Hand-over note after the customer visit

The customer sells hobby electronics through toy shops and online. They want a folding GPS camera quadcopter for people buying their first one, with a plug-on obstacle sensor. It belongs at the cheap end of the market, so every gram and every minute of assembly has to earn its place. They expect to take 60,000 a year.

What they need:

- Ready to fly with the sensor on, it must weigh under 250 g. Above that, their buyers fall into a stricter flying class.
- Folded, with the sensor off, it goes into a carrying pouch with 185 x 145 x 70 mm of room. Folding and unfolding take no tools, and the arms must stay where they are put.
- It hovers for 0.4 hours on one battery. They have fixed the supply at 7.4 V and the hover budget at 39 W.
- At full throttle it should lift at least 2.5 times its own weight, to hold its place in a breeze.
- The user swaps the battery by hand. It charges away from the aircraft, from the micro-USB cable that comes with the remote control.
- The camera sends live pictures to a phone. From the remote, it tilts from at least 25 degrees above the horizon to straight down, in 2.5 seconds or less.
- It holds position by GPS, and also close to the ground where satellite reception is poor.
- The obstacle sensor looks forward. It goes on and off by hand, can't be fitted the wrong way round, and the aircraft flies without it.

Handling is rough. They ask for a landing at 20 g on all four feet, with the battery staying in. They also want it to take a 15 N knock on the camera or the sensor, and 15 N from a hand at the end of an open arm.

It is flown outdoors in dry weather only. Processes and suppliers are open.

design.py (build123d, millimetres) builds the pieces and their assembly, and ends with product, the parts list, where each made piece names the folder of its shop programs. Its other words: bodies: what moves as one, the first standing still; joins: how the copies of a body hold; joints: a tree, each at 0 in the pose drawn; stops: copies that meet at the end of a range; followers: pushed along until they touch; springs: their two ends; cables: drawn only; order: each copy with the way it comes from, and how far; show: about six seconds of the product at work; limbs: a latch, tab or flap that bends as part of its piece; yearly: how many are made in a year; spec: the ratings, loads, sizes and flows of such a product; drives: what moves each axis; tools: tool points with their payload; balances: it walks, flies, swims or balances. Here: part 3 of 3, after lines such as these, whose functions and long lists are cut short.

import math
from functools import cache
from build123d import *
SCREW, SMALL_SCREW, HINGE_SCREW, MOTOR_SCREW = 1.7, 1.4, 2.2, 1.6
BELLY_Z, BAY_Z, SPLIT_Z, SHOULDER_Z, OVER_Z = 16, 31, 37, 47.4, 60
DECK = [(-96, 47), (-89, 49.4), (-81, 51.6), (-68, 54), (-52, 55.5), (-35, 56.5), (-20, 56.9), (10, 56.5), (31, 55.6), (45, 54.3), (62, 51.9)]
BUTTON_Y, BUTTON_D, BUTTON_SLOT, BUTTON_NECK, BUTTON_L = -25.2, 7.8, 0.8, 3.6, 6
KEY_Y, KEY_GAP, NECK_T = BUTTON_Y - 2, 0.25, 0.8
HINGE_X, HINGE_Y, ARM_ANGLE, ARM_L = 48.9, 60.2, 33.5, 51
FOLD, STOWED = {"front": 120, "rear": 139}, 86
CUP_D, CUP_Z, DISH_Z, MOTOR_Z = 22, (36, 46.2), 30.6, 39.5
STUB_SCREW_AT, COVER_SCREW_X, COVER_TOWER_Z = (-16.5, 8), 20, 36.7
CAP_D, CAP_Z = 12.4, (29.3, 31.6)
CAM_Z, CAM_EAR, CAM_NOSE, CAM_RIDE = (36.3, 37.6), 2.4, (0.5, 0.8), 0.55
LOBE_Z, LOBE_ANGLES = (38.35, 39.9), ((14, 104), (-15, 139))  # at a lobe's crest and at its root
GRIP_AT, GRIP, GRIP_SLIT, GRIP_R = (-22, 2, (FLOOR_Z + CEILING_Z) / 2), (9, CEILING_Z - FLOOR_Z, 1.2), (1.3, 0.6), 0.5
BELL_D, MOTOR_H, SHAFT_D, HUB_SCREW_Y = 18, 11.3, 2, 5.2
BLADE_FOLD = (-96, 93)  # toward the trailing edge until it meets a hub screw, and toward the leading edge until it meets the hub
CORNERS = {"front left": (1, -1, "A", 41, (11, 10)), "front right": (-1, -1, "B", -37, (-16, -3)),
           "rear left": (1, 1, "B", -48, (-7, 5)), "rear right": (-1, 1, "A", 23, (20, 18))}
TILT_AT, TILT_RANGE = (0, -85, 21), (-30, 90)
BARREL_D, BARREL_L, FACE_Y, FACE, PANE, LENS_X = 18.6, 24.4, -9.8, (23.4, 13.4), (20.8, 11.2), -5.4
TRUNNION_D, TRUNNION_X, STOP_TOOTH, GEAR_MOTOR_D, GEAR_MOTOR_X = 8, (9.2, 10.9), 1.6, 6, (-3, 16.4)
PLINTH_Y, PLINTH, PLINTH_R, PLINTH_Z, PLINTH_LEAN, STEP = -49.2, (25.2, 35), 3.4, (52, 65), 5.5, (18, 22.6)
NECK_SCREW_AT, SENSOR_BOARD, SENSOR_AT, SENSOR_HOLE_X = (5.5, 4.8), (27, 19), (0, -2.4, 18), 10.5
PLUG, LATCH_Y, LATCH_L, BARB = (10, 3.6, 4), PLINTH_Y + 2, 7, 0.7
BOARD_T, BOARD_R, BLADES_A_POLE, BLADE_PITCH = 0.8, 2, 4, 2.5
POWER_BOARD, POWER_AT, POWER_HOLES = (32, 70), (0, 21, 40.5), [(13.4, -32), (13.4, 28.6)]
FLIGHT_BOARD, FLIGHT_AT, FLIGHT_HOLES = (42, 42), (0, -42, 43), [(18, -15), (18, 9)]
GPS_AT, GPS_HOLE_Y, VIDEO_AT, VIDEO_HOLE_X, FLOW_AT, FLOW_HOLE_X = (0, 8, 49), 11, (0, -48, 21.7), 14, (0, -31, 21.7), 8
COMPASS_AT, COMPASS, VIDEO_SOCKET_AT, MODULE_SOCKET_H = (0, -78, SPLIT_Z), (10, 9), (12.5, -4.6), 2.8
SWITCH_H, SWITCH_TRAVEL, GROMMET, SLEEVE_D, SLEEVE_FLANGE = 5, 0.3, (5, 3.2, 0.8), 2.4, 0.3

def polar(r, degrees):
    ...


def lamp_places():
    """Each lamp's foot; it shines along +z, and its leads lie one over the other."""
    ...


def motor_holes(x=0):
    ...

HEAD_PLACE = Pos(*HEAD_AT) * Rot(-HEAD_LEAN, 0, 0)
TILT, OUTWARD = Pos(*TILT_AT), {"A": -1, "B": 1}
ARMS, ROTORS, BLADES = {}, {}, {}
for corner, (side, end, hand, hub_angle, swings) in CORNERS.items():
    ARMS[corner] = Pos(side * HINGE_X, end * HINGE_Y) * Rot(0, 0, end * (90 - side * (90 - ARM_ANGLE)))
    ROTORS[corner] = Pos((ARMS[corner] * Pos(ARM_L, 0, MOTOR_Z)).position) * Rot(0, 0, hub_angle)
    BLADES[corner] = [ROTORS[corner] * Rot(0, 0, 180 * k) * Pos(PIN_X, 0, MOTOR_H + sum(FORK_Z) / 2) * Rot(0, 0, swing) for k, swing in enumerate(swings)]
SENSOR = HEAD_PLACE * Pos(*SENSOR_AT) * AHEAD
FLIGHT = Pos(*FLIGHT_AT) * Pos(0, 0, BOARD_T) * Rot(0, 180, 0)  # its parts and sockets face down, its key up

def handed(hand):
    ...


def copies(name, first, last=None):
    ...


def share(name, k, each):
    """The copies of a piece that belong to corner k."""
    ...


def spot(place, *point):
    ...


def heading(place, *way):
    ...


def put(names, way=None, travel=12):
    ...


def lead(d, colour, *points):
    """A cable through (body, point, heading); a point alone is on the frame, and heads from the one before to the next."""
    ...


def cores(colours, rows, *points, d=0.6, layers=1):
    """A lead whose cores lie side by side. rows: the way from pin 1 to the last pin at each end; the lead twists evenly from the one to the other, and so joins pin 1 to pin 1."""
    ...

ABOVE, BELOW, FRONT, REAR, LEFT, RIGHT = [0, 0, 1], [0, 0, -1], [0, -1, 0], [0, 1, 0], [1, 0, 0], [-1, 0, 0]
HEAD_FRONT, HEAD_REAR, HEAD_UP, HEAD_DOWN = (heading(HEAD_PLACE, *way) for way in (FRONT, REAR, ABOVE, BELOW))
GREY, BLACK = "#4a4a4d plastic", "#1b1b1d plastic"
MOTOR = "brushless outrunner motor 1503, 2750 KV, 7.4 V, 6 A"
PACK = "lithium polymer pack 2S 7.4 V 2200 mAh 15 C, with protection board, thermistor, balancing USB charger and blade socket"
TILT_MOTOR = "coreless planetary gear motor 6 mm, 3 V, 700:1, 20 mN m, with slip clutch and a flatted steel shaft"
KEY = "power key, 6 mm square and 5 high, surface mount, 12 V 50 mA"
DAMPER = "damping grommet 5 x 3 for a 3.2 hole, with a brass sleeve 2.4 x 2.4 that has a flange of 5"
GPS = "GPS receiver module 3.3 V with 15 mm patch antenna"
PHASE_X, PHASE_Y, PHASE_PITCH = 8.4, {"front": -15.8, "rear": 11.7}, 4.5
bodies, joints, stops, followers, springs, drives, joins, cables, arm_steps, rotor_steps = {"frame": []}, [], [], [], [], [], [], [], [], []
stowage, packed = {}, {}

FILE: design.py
for k, (corner, (side, end, hand, hub_angle, swings)) in enumerate(CORNERS.items()):
    place, n, which = ARMS[corner], handed(hand).index(corner), corner.split()[0]
    outward = OUTWARD[hand]
    arm, rotor, detent = f"{corner} arm", f"{corner} rotor", f"{corner} detent"
    arm_copy, cam_copy, blades = f"Arm {hand}-{n + 1}", f"Detent cam-{k + 1}", share(f"Blade {hand}", n, 2)
    fixed = [f"Motor base-{k + 1}", f"Motor stator-{k + 1}", f"Motor coils-{k + 1}", *share("Motor bearing", k, 2)]
    turning = [f"Motor bell-{k + 1}", f"Motor magnets-{k + 1}"]
    bodies[arm] = [arm_copy, f"Leg-{k + 1}", f"Foot-{k + 1}", f"Leg screw-{k + 1}", *fixed, f"Motor screw-{k + 1}", *share("Dish screw", k, 2)]
    bodies[rotor] = [*turning, f"Hub-{k + 1}", *share("Hub screw", k, 2), *share("Blade pin", k, 2)]
    bodies[detent] = [cam_copy]
    folded = -outward * FOLD[which]
    # before an arm is folded, its hub is turned across it and both blades are laid back along it
    to_hub = hub_angle - math.degrees(math.atan2(*heading(place, *LEFT)[1::-1]))
    turn = (180 - to_hub) % 180 - 90
    lay = math.copysign(STOWED, math.sin(math.radians(to_hub + turn)))
    stowed = {f"{corner} spin": round(outward * turn, 1), f"{corner} blade 1": lay - swings[0], f"{corner} blade 2": -lay - swings[1]}
    joints += [{"name": f"{corner} fold", "type": "hinge", "on": "frame", "moves": arm, "at": spot(place, 0, 0, SPLIT_Z), "axis": ABOVE, "range": sorted([0, folded]), "holds_by": [cam_copy, arm_copy], "after": stowed, "lifted": True},
               {"name": detent, "type": "slide", "on": "frame", "moves": detent, "at": spot(place, 0, 0, CAM_Z[1]), "axis": ABOVE, "range": [-CAM_RIDE - 0.05, LOBE_Z[1] - LOBE_Z[0] - CAM_RIDE]},
               {"name": f"{corner} spin", "type": "hinge", "on": arm, "moves": rotor, "at": spot(place, ARM_L, 0, MOTOR_Z + MOTOR_H), "axis": [0, 0, outward]}]
    stowage |= stowed
    packed[f"{corner} fold"] = folded
    for b, (blade, swing) in enumerate(zip(blades, swings)):
        bodies[f"{corner} blade {b + 1}"] = [blade]
        ends = [outward * angle - swing for angle in BLADE_FOLD]
        joints.append({"name": f"{corner} blade {b + 1}", "type": "hinge", "on": rotor, "moves": f"{corner} blade {b + 1}", "at": spot(BLADES[corner][b], 0, 0, 0), "axis": ABOVE, "range": sorted(ends)})
        stops += [{"joint": f"{corner} blade {b + 1}", "at": at, "between": [blade, met]} for at, met in zip(ends, (share("Hub screw", k, 2)[::-outward][b], f"Hub-{k + 1}"))]
    stops += [{"joint": f"{corner} fold", "at": at, "between": [arm_copy, "Upper shell-1"]} for at in (0, folded)]
    followers.append({"joint": detent, "between": [cam_copy, arm_copy], "toward": 1})
    springs.append({"copy": f"Detent spring-{k + 1}", "from": ["frame", spot(place, 0, 0, CAP_Z[1])], "to": [detent, spot(place, 0, 0, CAM_Z[0])]})
    drives.append({"joint": f"{corner} spin", "by": [fixed[0], turning[0]], "rated": 0.01, "peak": 0.015, "speed": 90000})
    joins += [[f"Foot-{k + 1}", f"Leg-{k + 1}", "press"], [f"Wire grip-{k + 1}", "Lower shell-1", "glue"], *([pin_copy, f"Hub-{k + 1}", "press"] for pin_copy in share("Blade pin", k, 2))]
    arm_steps.append({"group": arm, "steps": [put(arm_copy), put(fixed + turning, ABOVE), put(f"Motor screw-{k + 1}", BELOW), put(f"Leg-{k + 1}", BELOW), put([*share("Dish screw", k, 2), f"Leg screw-{k + 1}"], BELOW), put(f"Foot-{k + 1}", BELOW)]})
    rotor_steps += [{"group": f"{corner} propeller", "steps": [put(f"Hub-{k + 1}"), *(put(blade, heading(at, 1, 0, 0)) for blade, at in zip(blades, BLADES[corner])), put(share("Blade pin", k, 2), BELOW)]},
                    put(f"@{corner} propeller", ABOVE), put(share("Hub screw", k, 2), ABOVE)]
    # Three phases, one over the other. They lie in a loose S in the arm, which gives them 14 mm to wind on the hinge's tube as the arm folds;
    # at the tube's foot they roll flat and pass under the arm's eye, through the gateway, so that no edge that moves bends them
    for w in range(3):
        rise = 0.8 * (w - 1)
        on = lambda body, x, y, z, way=None: (body, spot(place, x, outward * y, z), way and heading(place, *way))
        rolled = lambda x, y, z, roll: on("frame", x, y - polar(rise, roll)[1], z + polar(rise, roll)[0])
        pad, top = (side * (PHASE_X + (1 - w) * PHASE_PITCH), POWER_AT[1] + PHASE_Y[which]), POWER_AT[2] + BOARD_T
        inboard = ([(side * 23.5, -38, 38.3 + rise), (side * 17.5, -27.5, 38.4 + rise), (side * 14, -20.5, 39.6 + rise), (side * 13.2, -14.5, 43.3 + rise), (side * (12.6 - w), -7, 44.8 + rise), (pad[0] + side * w / 2, pad[1] - 4, top + 4.2 + rise / 2)]
                   if which == "front" else [(side * 22, 38.5, 41.8 + rise), (pad[0] + side * 4, pad[1] + 1.8 + w / 2, top + 4.2 + rise / 2)])
        cables.append(lead(0.8, "black", on(arm, ARM_L - 5, 1.6 * (w - 1), MOTOR_Z + 2.8), on(arm, ARM_L - 9.5, 0.9 * (w - 1) - 0.5, 39.9 + rise / 2), on(arm, 31, -5, 38.2 + rise, RIGHT),
                           on(arm, COVER_SCREW_X + 1, 4.8, 37.7 + rise, RIGHT), on(arm, 11.6, -4.4, 37.4 + rise, RIGHT), on(arm, 6.4, 0.6, 36.7 + rise), on(arm, 3.6, 4.5, 36.1 + rise),
                           rolled(0, 5.95, 35.1, 20), rolled(-3.3, 5.7, 33.7, 60), rolled(-6.6, 4.8, 33.1, 90), rolled(-12, 2.6, 34.6, 50), rolled(-16.5, 1.8, 37.4, 10),
                           *(on("frame", GRIP_AT[0] + x, GRIP_AT[1], GRIP_AT[2] + rise, RIGHT) for x in (GRIP[2] + 0.3, -0.3)),
                           *inboard, ("frame", (*pad, top), BELOW)))

bodies["camera"] = ["Camera front-1", "Camera back-1", "Camera bezel-1", "Camera module-1", "Tilt motor shaft-1", "Tilt lever-1", *copies("Small screw", 3, 4)]
joints.append({"name": "camera tilt", "type": "hinge", "on": "frame", "moves": "camera", "at": list(TILT_AT), "axis": LEFT, "range": list(TILT_RANGE)})
stops += [{"joint": "camera tilt", "at": at, "between": ["Camera back-1", "Left cheek-1"]} for at in TILT_RANGE]
drives.append({"joint": "camera tilt", "by": ["Tilt motor-1", "Tilt motor shaft-1"], "rated": 0.01, "peak": 0.02, "speed": 60})
bodies["power key"] = ["Switch plunger-1"]
joints.append({"name": "power key", "type": "slide", "on": "frame", "moves": "power key", "at": [0, KEY_Y, FLIGHT_AT[2] + BOARD_T + SWITCH_H], "axis": ABOVE, "range": [-SWITCH_TRAVEL, 0]})
followers.append({"joint": "power key", "between": ["Switch plunger-1", "power button"], "toward": 1})
button = {"name": "power button", "of": "Upper shell-1", "box": [[-BUTTON_D / 2 - 0.1, BUTTON_Y - BUTTON_D / 2 - 0.1, FLIGHT_AT[2]], [BUTTON_D / 2 + 0.1, BUTTON_Y + BUTTON_L - 0.3, OVER_Z]],
          "at": [0, BUTTON_Y + BUTTON_L - 0.3, DECK[6][1] - NECK_T / 2], "axis": LEFT, "range": [0, 3.6]}
CELL_TABS = copies("Lower cell tab", 1, 2) + copies("Upper cell tab", 1, 2)
joins += [["Camera bezel-1", "Camera front-1", "glue"], ["Camera module-1", "Camera front-1", "glue"], ["Tilt motor-1", "Left cheek-1", "glue"], ["Head window-1", "Head front-1", "glue"],
          ["Sensor plug-1", "Plinth-1", "glue"], ["Sensor socket-1", "Upper shell-1", "glue"], ["Plinth-1", "Upper shell-1", "snap"], ["Battery lid-1", "Battery tray-1", "weld"], ["Cell-1", "Battery tray-1", "glue"], ["Cell pad-1", "Cell-1", "glue"], ["Cell-2", "Cell pad-1", "glue"],
          ["Tilt lever-1", "Tilt motor shaft-1", "press"], ["Sensor gasket-1", "Sensor board-1", "glue"], ["Compass module-1", "Nose face-1", "glue"],
          ["Battery plug-1", "Power board-1", "solder"], ["Power switch-1", "Flight board-1", "solder"], *([tab_copy, "Protection board-1", "solder"] for tab_copy in CELL_TABS),
          *([lamp_copy, "Nose face-1", "glue"] for lamp_copy in copies("Lamp", 1, 2)), *([catch_copy, "Lower shell-1", "snap"] for catch_copy in copies("Battery catch", 1, 2))]

# Rails, all from the pack (7.4 V, 33 A at most) through its flat tabs, its protection board and the blade plug (28 A); it is charged off the aircraft, from 5 V at its own USB socket:
#   7.4 V, 4.5 A in hover and 19 A at full thrust (22 A when fully charged): four three-phase MOSFET bridges on the power board (4.8 A each, rated 35); three wires to each motor;
#     each controller commutates on the back EMF against a star point, and switches its bridge off when a blocked rotor gives none
#   7.4 V, 0.5 A behind a 1 A fuse: eight-way lead to the flight board, with the four speed signals and the bridges' enable; two lamps (two-way each)
#   3.3 V, 1 A: the flight board's converter, latched by the power button; without it the bridges are off and the motors coast
#     GPS (four-way, serial), compass (four-way, I2C of its own), video module (four-way, serial), tilt motor (H-bridge with a shunt, 0.2 A, two-way)
#     on the video module: the camera (twelve micro-coaxial cores: supplies, clock, I2C, two MIPI pairs, reset) and the flow camera (six-way, SPI)
#   3.3 V, 0.15 A from a current-limited regulator of its own: obstacle sensor (four cores, serial, through the deck's socket);
#     its JST SH plug at the flight board is five-way, with the fifth way empty, so that it fits none of the four-way sockets
FLIGHT_SOCKETS = {"power": (17.6, -3, 90), "tilt": (-17.6, -3, -90), "sensor": (-10, 17.6, 0), "GPS": (9.5, 17.6, 0), "video": (-4, -17.6, 0), "compass": (4, -17.6, 180),
                  "left lamp": (-11, -17.6, 180), "right lamp": (11, -17.6, 180)}  # on the board: x, y and the mouth's turn from +y
UPRIGHT = ("power", "tilt", "video")  # these take the leads from the lower shell, and are plugged from below
RADIO_PAD, LINK_SOCKET, SENSOR_SOCKET = (-18, 15.5), (0, -31.6), (0, -5.4)


def flight_lead(name, colours, row, *points):
    """A lead from one of the flight board's sockets; row is the way from pin 1 to the last pin at its far end."""
    x, y, turn = FLIGHT_SOCKETS[name]
    place = FLIGHT * Pos(x, y, BOARD_T) * Rot(0, 0, turn)
    mouth = ("frame", spot(place, 0, 0, 4.25), heading(place, *ABOVE)) if name in UPRIGHT else ("frame", spot(place, 0, 2.6, 1.5), heading(place, *REAR))
    return cores(colours, (heading(place, *RIGHT), row), mouth, *points)


def video_socket(x, y):
    return ("frame", (x, VIDEO_AT[1] + y, VIDEO_AT[2] + BOARD_T + MODULE_SOCKET_H), BELOW)


_, TILT_Y, TILT_Z = TILT_AT
TWO, FOUR, SIGNALS = ["red", "black"], ["red", "black", "white", "yellow"], ["white"] * 2
cables += [
    # the three leads from the lower shell have service loops, stowed in the chin: they are plugged while the top stands open on its flank
    *flight_lead("power", FOUR + SIGNALS * 2, LEFT, (-13, -46, 33.4), (-4, -51, 32.8), (7, -51.5, 32.8), (13, -44, 33.2), (8.5, -37, 33.8), (2, -32, 35.6), (0, -25.5, 38.4), (0, -19.5, 39.2),
                 ("frame", (0, POWER_AT[1] + LINK_SOCKET[1] - 2.6, POWER_AT[2] + BOARD_T + 1.5), REAR)),
    *flight_lead("video", FOUR, RIGHT, (0, -60.5, 33.6), (-6.5, -56, 30.6), (-8, -45, 29.8), (-3.5, -35, 30), (6, -34, 30), (12, -41, 29.8), (12.5, -48.4, 29.6), video_socket(*VIDEO_SOCKET_AT)),
    *flight_lead("tilt", TWO, ABOVE, (18.6, -41, 33.6), (19, -32, 31), (18.6, -27.6, 26), (18.6, -33, 21.2), (18.6, -48, 20.6), (17.4, -62, 20.6), (15.2, -70, TILT_Z), (15.7, TILT_Y + 7.4, TILT_Z),
                 ("frame", (GEAR_MOTOR_X[1] + 0.6, TILT_Y + 1.4, TILT_Z), FRONT)),
    *flight_lead("GPS", FOUR, FRONT, (-9.8, -16.5, 43.4), (-11.5, -8, 47.2), (-13.4, 1.5, 47.8), (-12.4, 6.6, 48), ("frame", (-8, GPS_AT[1], GPS_AT[2] - 1), LEFT)),
    *flight_lead("compass", FOUR, RIGHT, (-3.6, -68, 43.4), (-2, -73, 46.4), (0, -77, 43.4), ("frame", (0, COMPASS_AT[1] + 2.8, COMPASS_AT[2] + BOARD_T), [0, 0.3, -1])),
    *flight_lead("sensor", FOUR, FRONT, ("frame", (10, -18.6, 44.7), ABOVE), ("frame", (10, -21.8, 47.9), FRONT), (10.4, -38, 47.4), (9.8, -46.4, 47.7), ("frame", (PLUG[0] / 2, PLINTH_Y, PLINTH_Z[0] - 3.2), [-1, 0, 0.1])),
    *(core for name, side, place in zip(("left lamp", "right lamp"), (1, -1), lamp_places())
      for core in flight_lead(name, TWO, ABOVE, (side * 13.6, -66, 42), (side * 17.4, -68.4, 40.8), ("frame", spot(place, 0, 0, -4), FRONT))),
    *cores(FOUR, (LEFT, LEFT), ("frame", (0, PLINTH_Y, PLINTH_Z[0] + PLUG[2]), ABOVE), ("frame", spot(HEAD_PLACE, 0, NECK_SCREW_AT[1], -1), HEAD_UP), ("frame", spot(HEAD_PLACE, 0, NECK_SCREW_AT[1], 3), HEAD_UP),
           spot(HEAD_PLACE, 0, 2, 5.8), spot(HEAD_PLACE, 0, -2.2, 6.2), ("frame", spot(SENSOR, 0, SENSOR_SOCKET[1] - 2.6, BOARD_T + 1.5), HEAD_UP)),
    *cores(["grey"] * 12, (ABOVE, LEFT), ("camera", (LENS_X - 1.8, TILT_Y - 4.3, TILT_Z), REAR), ("camera", (-9.2, TILT_Y - 0.9, TILT_Z), [-1, 0.5, 0]), (-13.4, TILT_Y + 0.8, TILT_Z), ("frame", (-15.2, TILT_Y + 6, TILT_Z), REAR),
           ("frame", (-15, -70, TILT_Z), REAR), (-14.6, -63, 21.2), (-14.4, -58.6, 23.8), (-14, -57, 27.4), (-13, -54.6, 28.8), video_socket(-VIDEO_SOCKET_AT[0], VIDEO_SOCKET_AT[1]), d=0.3, layers=2),
    *cores(FOUR + SIGNALS, (LEFT, LEFT), ("frame", (0, FLOW_AT[1], FLOW_AT[2] + BOARD_T + MODULE_SOCKET_H), ABOVE), (0, -35.5, 29), video_socket(0, 8)),
    # coaxial antennas: 2.4 GHz along the left shoulder, 5 GHz along the chin
    lead(0.8, "grey", ("frame", spot(FLIGHT, *RADIO_PAD, BOARD_T + 1.9), REAR), (17, -19.6, 42.8), (15.6, -14, 47.2), (15, 0, 51), (15, 14, 51)),
    lead(0.8, "grey", ("frame", (-12, VIDEO_AT[1] + 5, VIDEO_AT[2] + BOARD_T), [-0.6, 0.2, 1]), (-18, -39, 26.5), (-19.5, -27, 27)),
]

order = [
    *arm_steps,
    {"group": "camera", "steps": [
        put("Left cheek-1"), put(["Tilt motor-1", "Tilt motor shaft-1"], RIGHT, 25), put("Tilt lever-1", RIGHT), put("Camera back-1", REAR, 25),
        {"group": "camera face", "steps": [put("Camera front-1"), put("Camera bezel-1", FRONT), put("Camera module-1", REAR)]}, put("@camera face", FRONT, 15),
        put(copies("Small screw", 3, 4), REAR), put("Right cheek-1", RIGHT), put("Camera fork-1", REAR, 25), put(copies("Small screw", 5, 6), FRONT)]},
    {"group": "nose", "steps": [put("Nose face-1"), put("Compass module-1", ABOVE, 15), put(copies("Lamp", 1, 2), REAR), put("Nose cap-1", ABOVE, 20), put(copies("Small screw", 1, 2), BELOW)]},
    {"group": "flight board", "steps": [put("Flight board-1"), put(["Power switch-1", "Switch plunger-1"], ABOVE), put(copies("Grommet", 1, 4) + copies("Grommet sleeve", 1, 4), BELOW)]},
    {"group": "power board", "steps": [put("Power board-1"), put("Battery plug-1", BELOW)]},
    {"group": "top", "steps": [
        put("Upper shell-1"), put("Sensor socket-1", BELOW, 25), put(["GPS module-1", "GPS patch-1"], BELOW, 25), put(copies("Board screw", 7, 8), BELOW, 25),
        put("@flight board", BELOW, 25), put(copies("Shell screw", 15, 18), BELOW, 20), put("@nose", BELOW, 25), put(copies("Shell screw", 11, 12), BELOW)]},
    put("Lower shell-1"), put(["Video module-1", "Flow camera-1"], ABOVE, 30), put(copies("Board screw", 9, 12), ABOVE, 30),
    put("@camera", ABOVE, 30), put(copies("Board screw", 1, 2), ABOVE, 20), put("@power board", ABOVE), put(copies("Board screw", 3, 6), ABOVE),
    # the arms go on the lower shell's tubes, and their wires are soldered to the power board while it lies open
    put(copies("Wire grip", 1, 4), ABOVE), *(put(f"@{corner} arm", ABOVE, 20) for corner in CORNERS),
    put("@top", ABOVE, 45), put(copies("Shell screw", 1, 8), BELOW, 30), put("Tail cover-1", ABOVE, 25), put(copies("Shell screw", 9, 10), BELOW, 20),
    # the shells are shut before any spring goes in; with the aircraft on its back, each detent drops into its tube
    *(put(copies(name, 1, 4), BELOW) for name in ("Detent cam", "Detent spring", "Hinge cap", "Hinge screw")),
    *rotor_steps,
    {"group": "obstacle sensor", "steps": [
        put("Head back-1"), put("Sensor board-1", HEAD_FRONT), put(copies("Small screw", 7, 8), HEAD_FRONT), put("Sensor gasket-1", HEAD_FRONT),
        put("Plinth-1", HEAD_DOWN), put(copies("Shell screw", 13, 14), HEAD_DOWN, 25), put("Sensor plug-1", BELOW),  # its lead goes up through the slots, to the open board
        put("Head front-1", HEAD_FRONT, 15), put("Head window-1", HEAD_FRONT), put(copies("Small screw", 9, 12), HEAD_REAR)]},
    put("@obstacle sensor", ABOVE, 15),
    {"group": "battery", "steps": [put("Battery tray-1"), put(["Cell-1", "Cell pad-1", "Cell-2", *CELL_TABS, "Protection board-1"], ABOVE, 20), put(copies("Battery catch", 1, 2), ABOVE), put("Battery lid-1", ABOVE)]},
    put("@battery", BELOW, 25),
]


def made(material, finish, *names):
    return {name: {"folder": name.lower().replace(" ", "_"), "material": material, "finish": finish} for name in names}


def bought(name, material, finish, grams, **more):
    return {"bought": name, "material": material, "finish": finish, "grams": grams, **more}


def tapped(points, z0, z1):
    return [{"male": False, "d": MOTOR_SCREW, "pitch": 0.35, "from": [x, y, z0], "to": [x, y, z1]} for x, y in points]


def spin(turns):
    return {f"{corner} spin": 360 * turns for corner in CORNERS}


STRAIGHT = {f"{corner} blade {b + 1}": -swing for corner in CORNERS for b, swing in enumerate(CORNERS[corner][4])}

product = {
    "name": "Folding GPS camera quadcopter",
    "yearly": 60000,
    "pieces": {
        **made("PC-ABS", GREY, "Lower shell", "Upper shell", "Arm A", "Arm B", "Hinge cap"), **made("PC-ABS", BLACK, "Plinth"),
        **made("ABS", GREY, "Leg", "Nose cap", "Nose face", "Battery tray", "Battery lid", "Camera fork", "Left cheek", "Right cheek", "Camera front", "Camera back"),
        **made("ABS", BLACK, "Tail cover", "Head front", "Head back"),
        **made("PA6", BLACK, "Hub"), **made("PA6", "#333335 plastic", "Blade A", "Blade B"),
        **made("acetal (POM)", BLACK, "Battery catch"), **made("acetal (POM)", "white plastic", "Detent cam", "Tilt lever"), **made("TPE", "#2c2c2e rubber", "Foot"), **made("foam", "black foam", "Wire grip", "Sensor gasket"),
        **made("ABS", "#59595c plastic", "Camera bezel"), **made("PC", "#38383b plastic", "Head window"),  # the head's film passes infrared only
        **made("stainless steel 304", "stainless steel", "Detent spring"), **made("FR4", "black", "Power board", "Flight board", "Sensor board"),
        "Motor base": bought(MOTOR, "aluminium", "black anodised", 0.7, threads=tapped(motor_holes(), 0, 2.4)),
        "Motor bearing": bought(MOTOR, "bearing steel", "steel", 0.2), "Motor stator": bought(MOTOR, "electrical steel", "dark grey paint", 1.7), "Motor coils": bought(MOTOR, "copper", "copper", 1.3),
        "Motor bell": bought(MOTOR, "steel and aluminium", "chrome", 2.7, threads=tapped([(0, HUB_SCREW_Y), (0, -HUB_SCREW_Y)], MOTOR_H, MOTOR_H - 1.6)), "Motor magnets": bought(MOTOR, "NdFeB", "nickel", 1.0),
        "Cell": bought(PACK, "lithium polymer", "aluminium", 37), "Cell pad": bought(PACK, "foam", "black foam", 0.1), "Protection board": bought(PACK, "FR4", "black plastic", 1.9),
        "Lower cell tab": bought(PACK, "copper", "nickel", 0.09), "Upper cell tab": bought(PACK, "copper", "nickel", 0.06),
        "Battery plug": bought("battery blade plug, 8 blades at 2.5 mm, 7 A a blade", "nylon and brass", "black plastic", 0.9),
        "Tilt motor": bought(TILT_MOTOR, "steel and acetal", "steel", 1.5), "Tilt motor shaft": bought(TILT_MOTOR, "steel", "steel", 0.11),
        "Camera module": bought("camera module 8.5 x 8.5, 3.3 V, 120 degree lens", "glass and plastic", "#9a9ca0 plastic", 0.6),
        "Flow camera": bought("optical flow camera module 3.3 V", "FR4", "black plastic", 0.8), "Video module": bought("5 GHz Wi-Fi video module 3.3 V 1.3 W", "FR4", "tin", 3),
        "GPS module": bought(GPS, "FR4", "blue plastic", 1.5), "GPS patch": bought(GPS, "ceramic", "#d8c8a0 paint", 3.5), "Compass module": bought("three-axis compass module 3.3 V, I2C", "FR4", "blue plastic", 0.2),
        "Sensor plug": bought("plug, 4 pins at 2 mm", "nylon and brass", "black plastic", 0.25), "Sensor socket": bought("flanged socket, 4 poles at 2 mm", "nylon and brass", "black plastic", 0.3),
        "Power switch": bought(KEY, "pa6", "black plastic", 0.24), "Switch plunger": bought(KEY, "pa6", "black plastic", 0.04),
        "Grommet": bought(DAMPER, "silicone", "blue rubber", 0.04), "Grommet sleeve": bought(DAMPER, "brass", "brass", 0.08),
        "Lamp": {"bought": "LED 5", "finish": "clear"}, "Blade pin": bought("flat head rivet GB/T 872 2 x 7, used as a pin", "steel", "blackened steel", 0.22),
        "Shell screw": {"bought": "TAPPING 1.7x6"}, "Leg screw": {"bought": "TAPPING 1.7x5"}, "Board screw": {"bought": "TAPPING 1.7x5"}, "Small screw": {"bought": "TAPPING 1.4x5"}, "Hinge screw": {"bought": "TAPPING 2.2x6.5"},
        # these three come with a locking patch on their threads
        "Motor screw": {"bought": "ISO7045 M1.6x3"}, "Dish screw": {"bought": "ISO7045 M1.6x4"}, "Hub screw": {"bought": "ISO7045 M1.6x3", "finish": "nickel"},
    },
    "bodies": bodies, "joins": joins, "joints": joints, "limbs": [button], "stops": stops, "followers": followers, "springs": springs, "drives": drives, "cables": cables, "order": order,
    "tools": [{"on": "Camera front-1", "at": spot(TILT, LENS_X, FACE_Y, 0), "payload_kg": 0}],
    "balances": True,
    "show": [{"move": stowage, "seconds": 0.6}, {"move": packed, "seconds": 1.2}, {"move": dict.fromkeys(packed, 0), "seconds": 1.2},
             {"move": {**STRAIGHT, "power button": button["range"][1]}, "seconds": 0.4}, {"light": True, "seconds": 0.1}, {"move": {"power button": 0}, "seconds": 0.1},
             {"move": {**spin(4), "camera tilt": TILT_RANGE[1]}, "seconds": 1.4, "steady": True}, {"move": {**spin(8), "camera tilt": TILT_RANGE[0]}, "seconds": 1.4, "steady": True},
             {"move": {**spin(9), "camera tilt": 0}, "seconds": 0.6}],
    "spec": {"grams": 246, "volts": 7.4, "watts": 39, "run_hours": 0.4,
             "loads": [{"on": "Hub-3", "newtons": 1.7, "way": ABOVE}, {"on": "Foot-3", "newtons": 12, "way": ABOVE},
                       {"on": "Head front-1", "newtons": 15, "way": REAR}, {"on": "Left cheek-1", "newtons": 15, "way": ABOVE},
                       *({"joint": f"{corner} fold", "newtons": 15} for corner in ("front right", "rear right"))]},
}
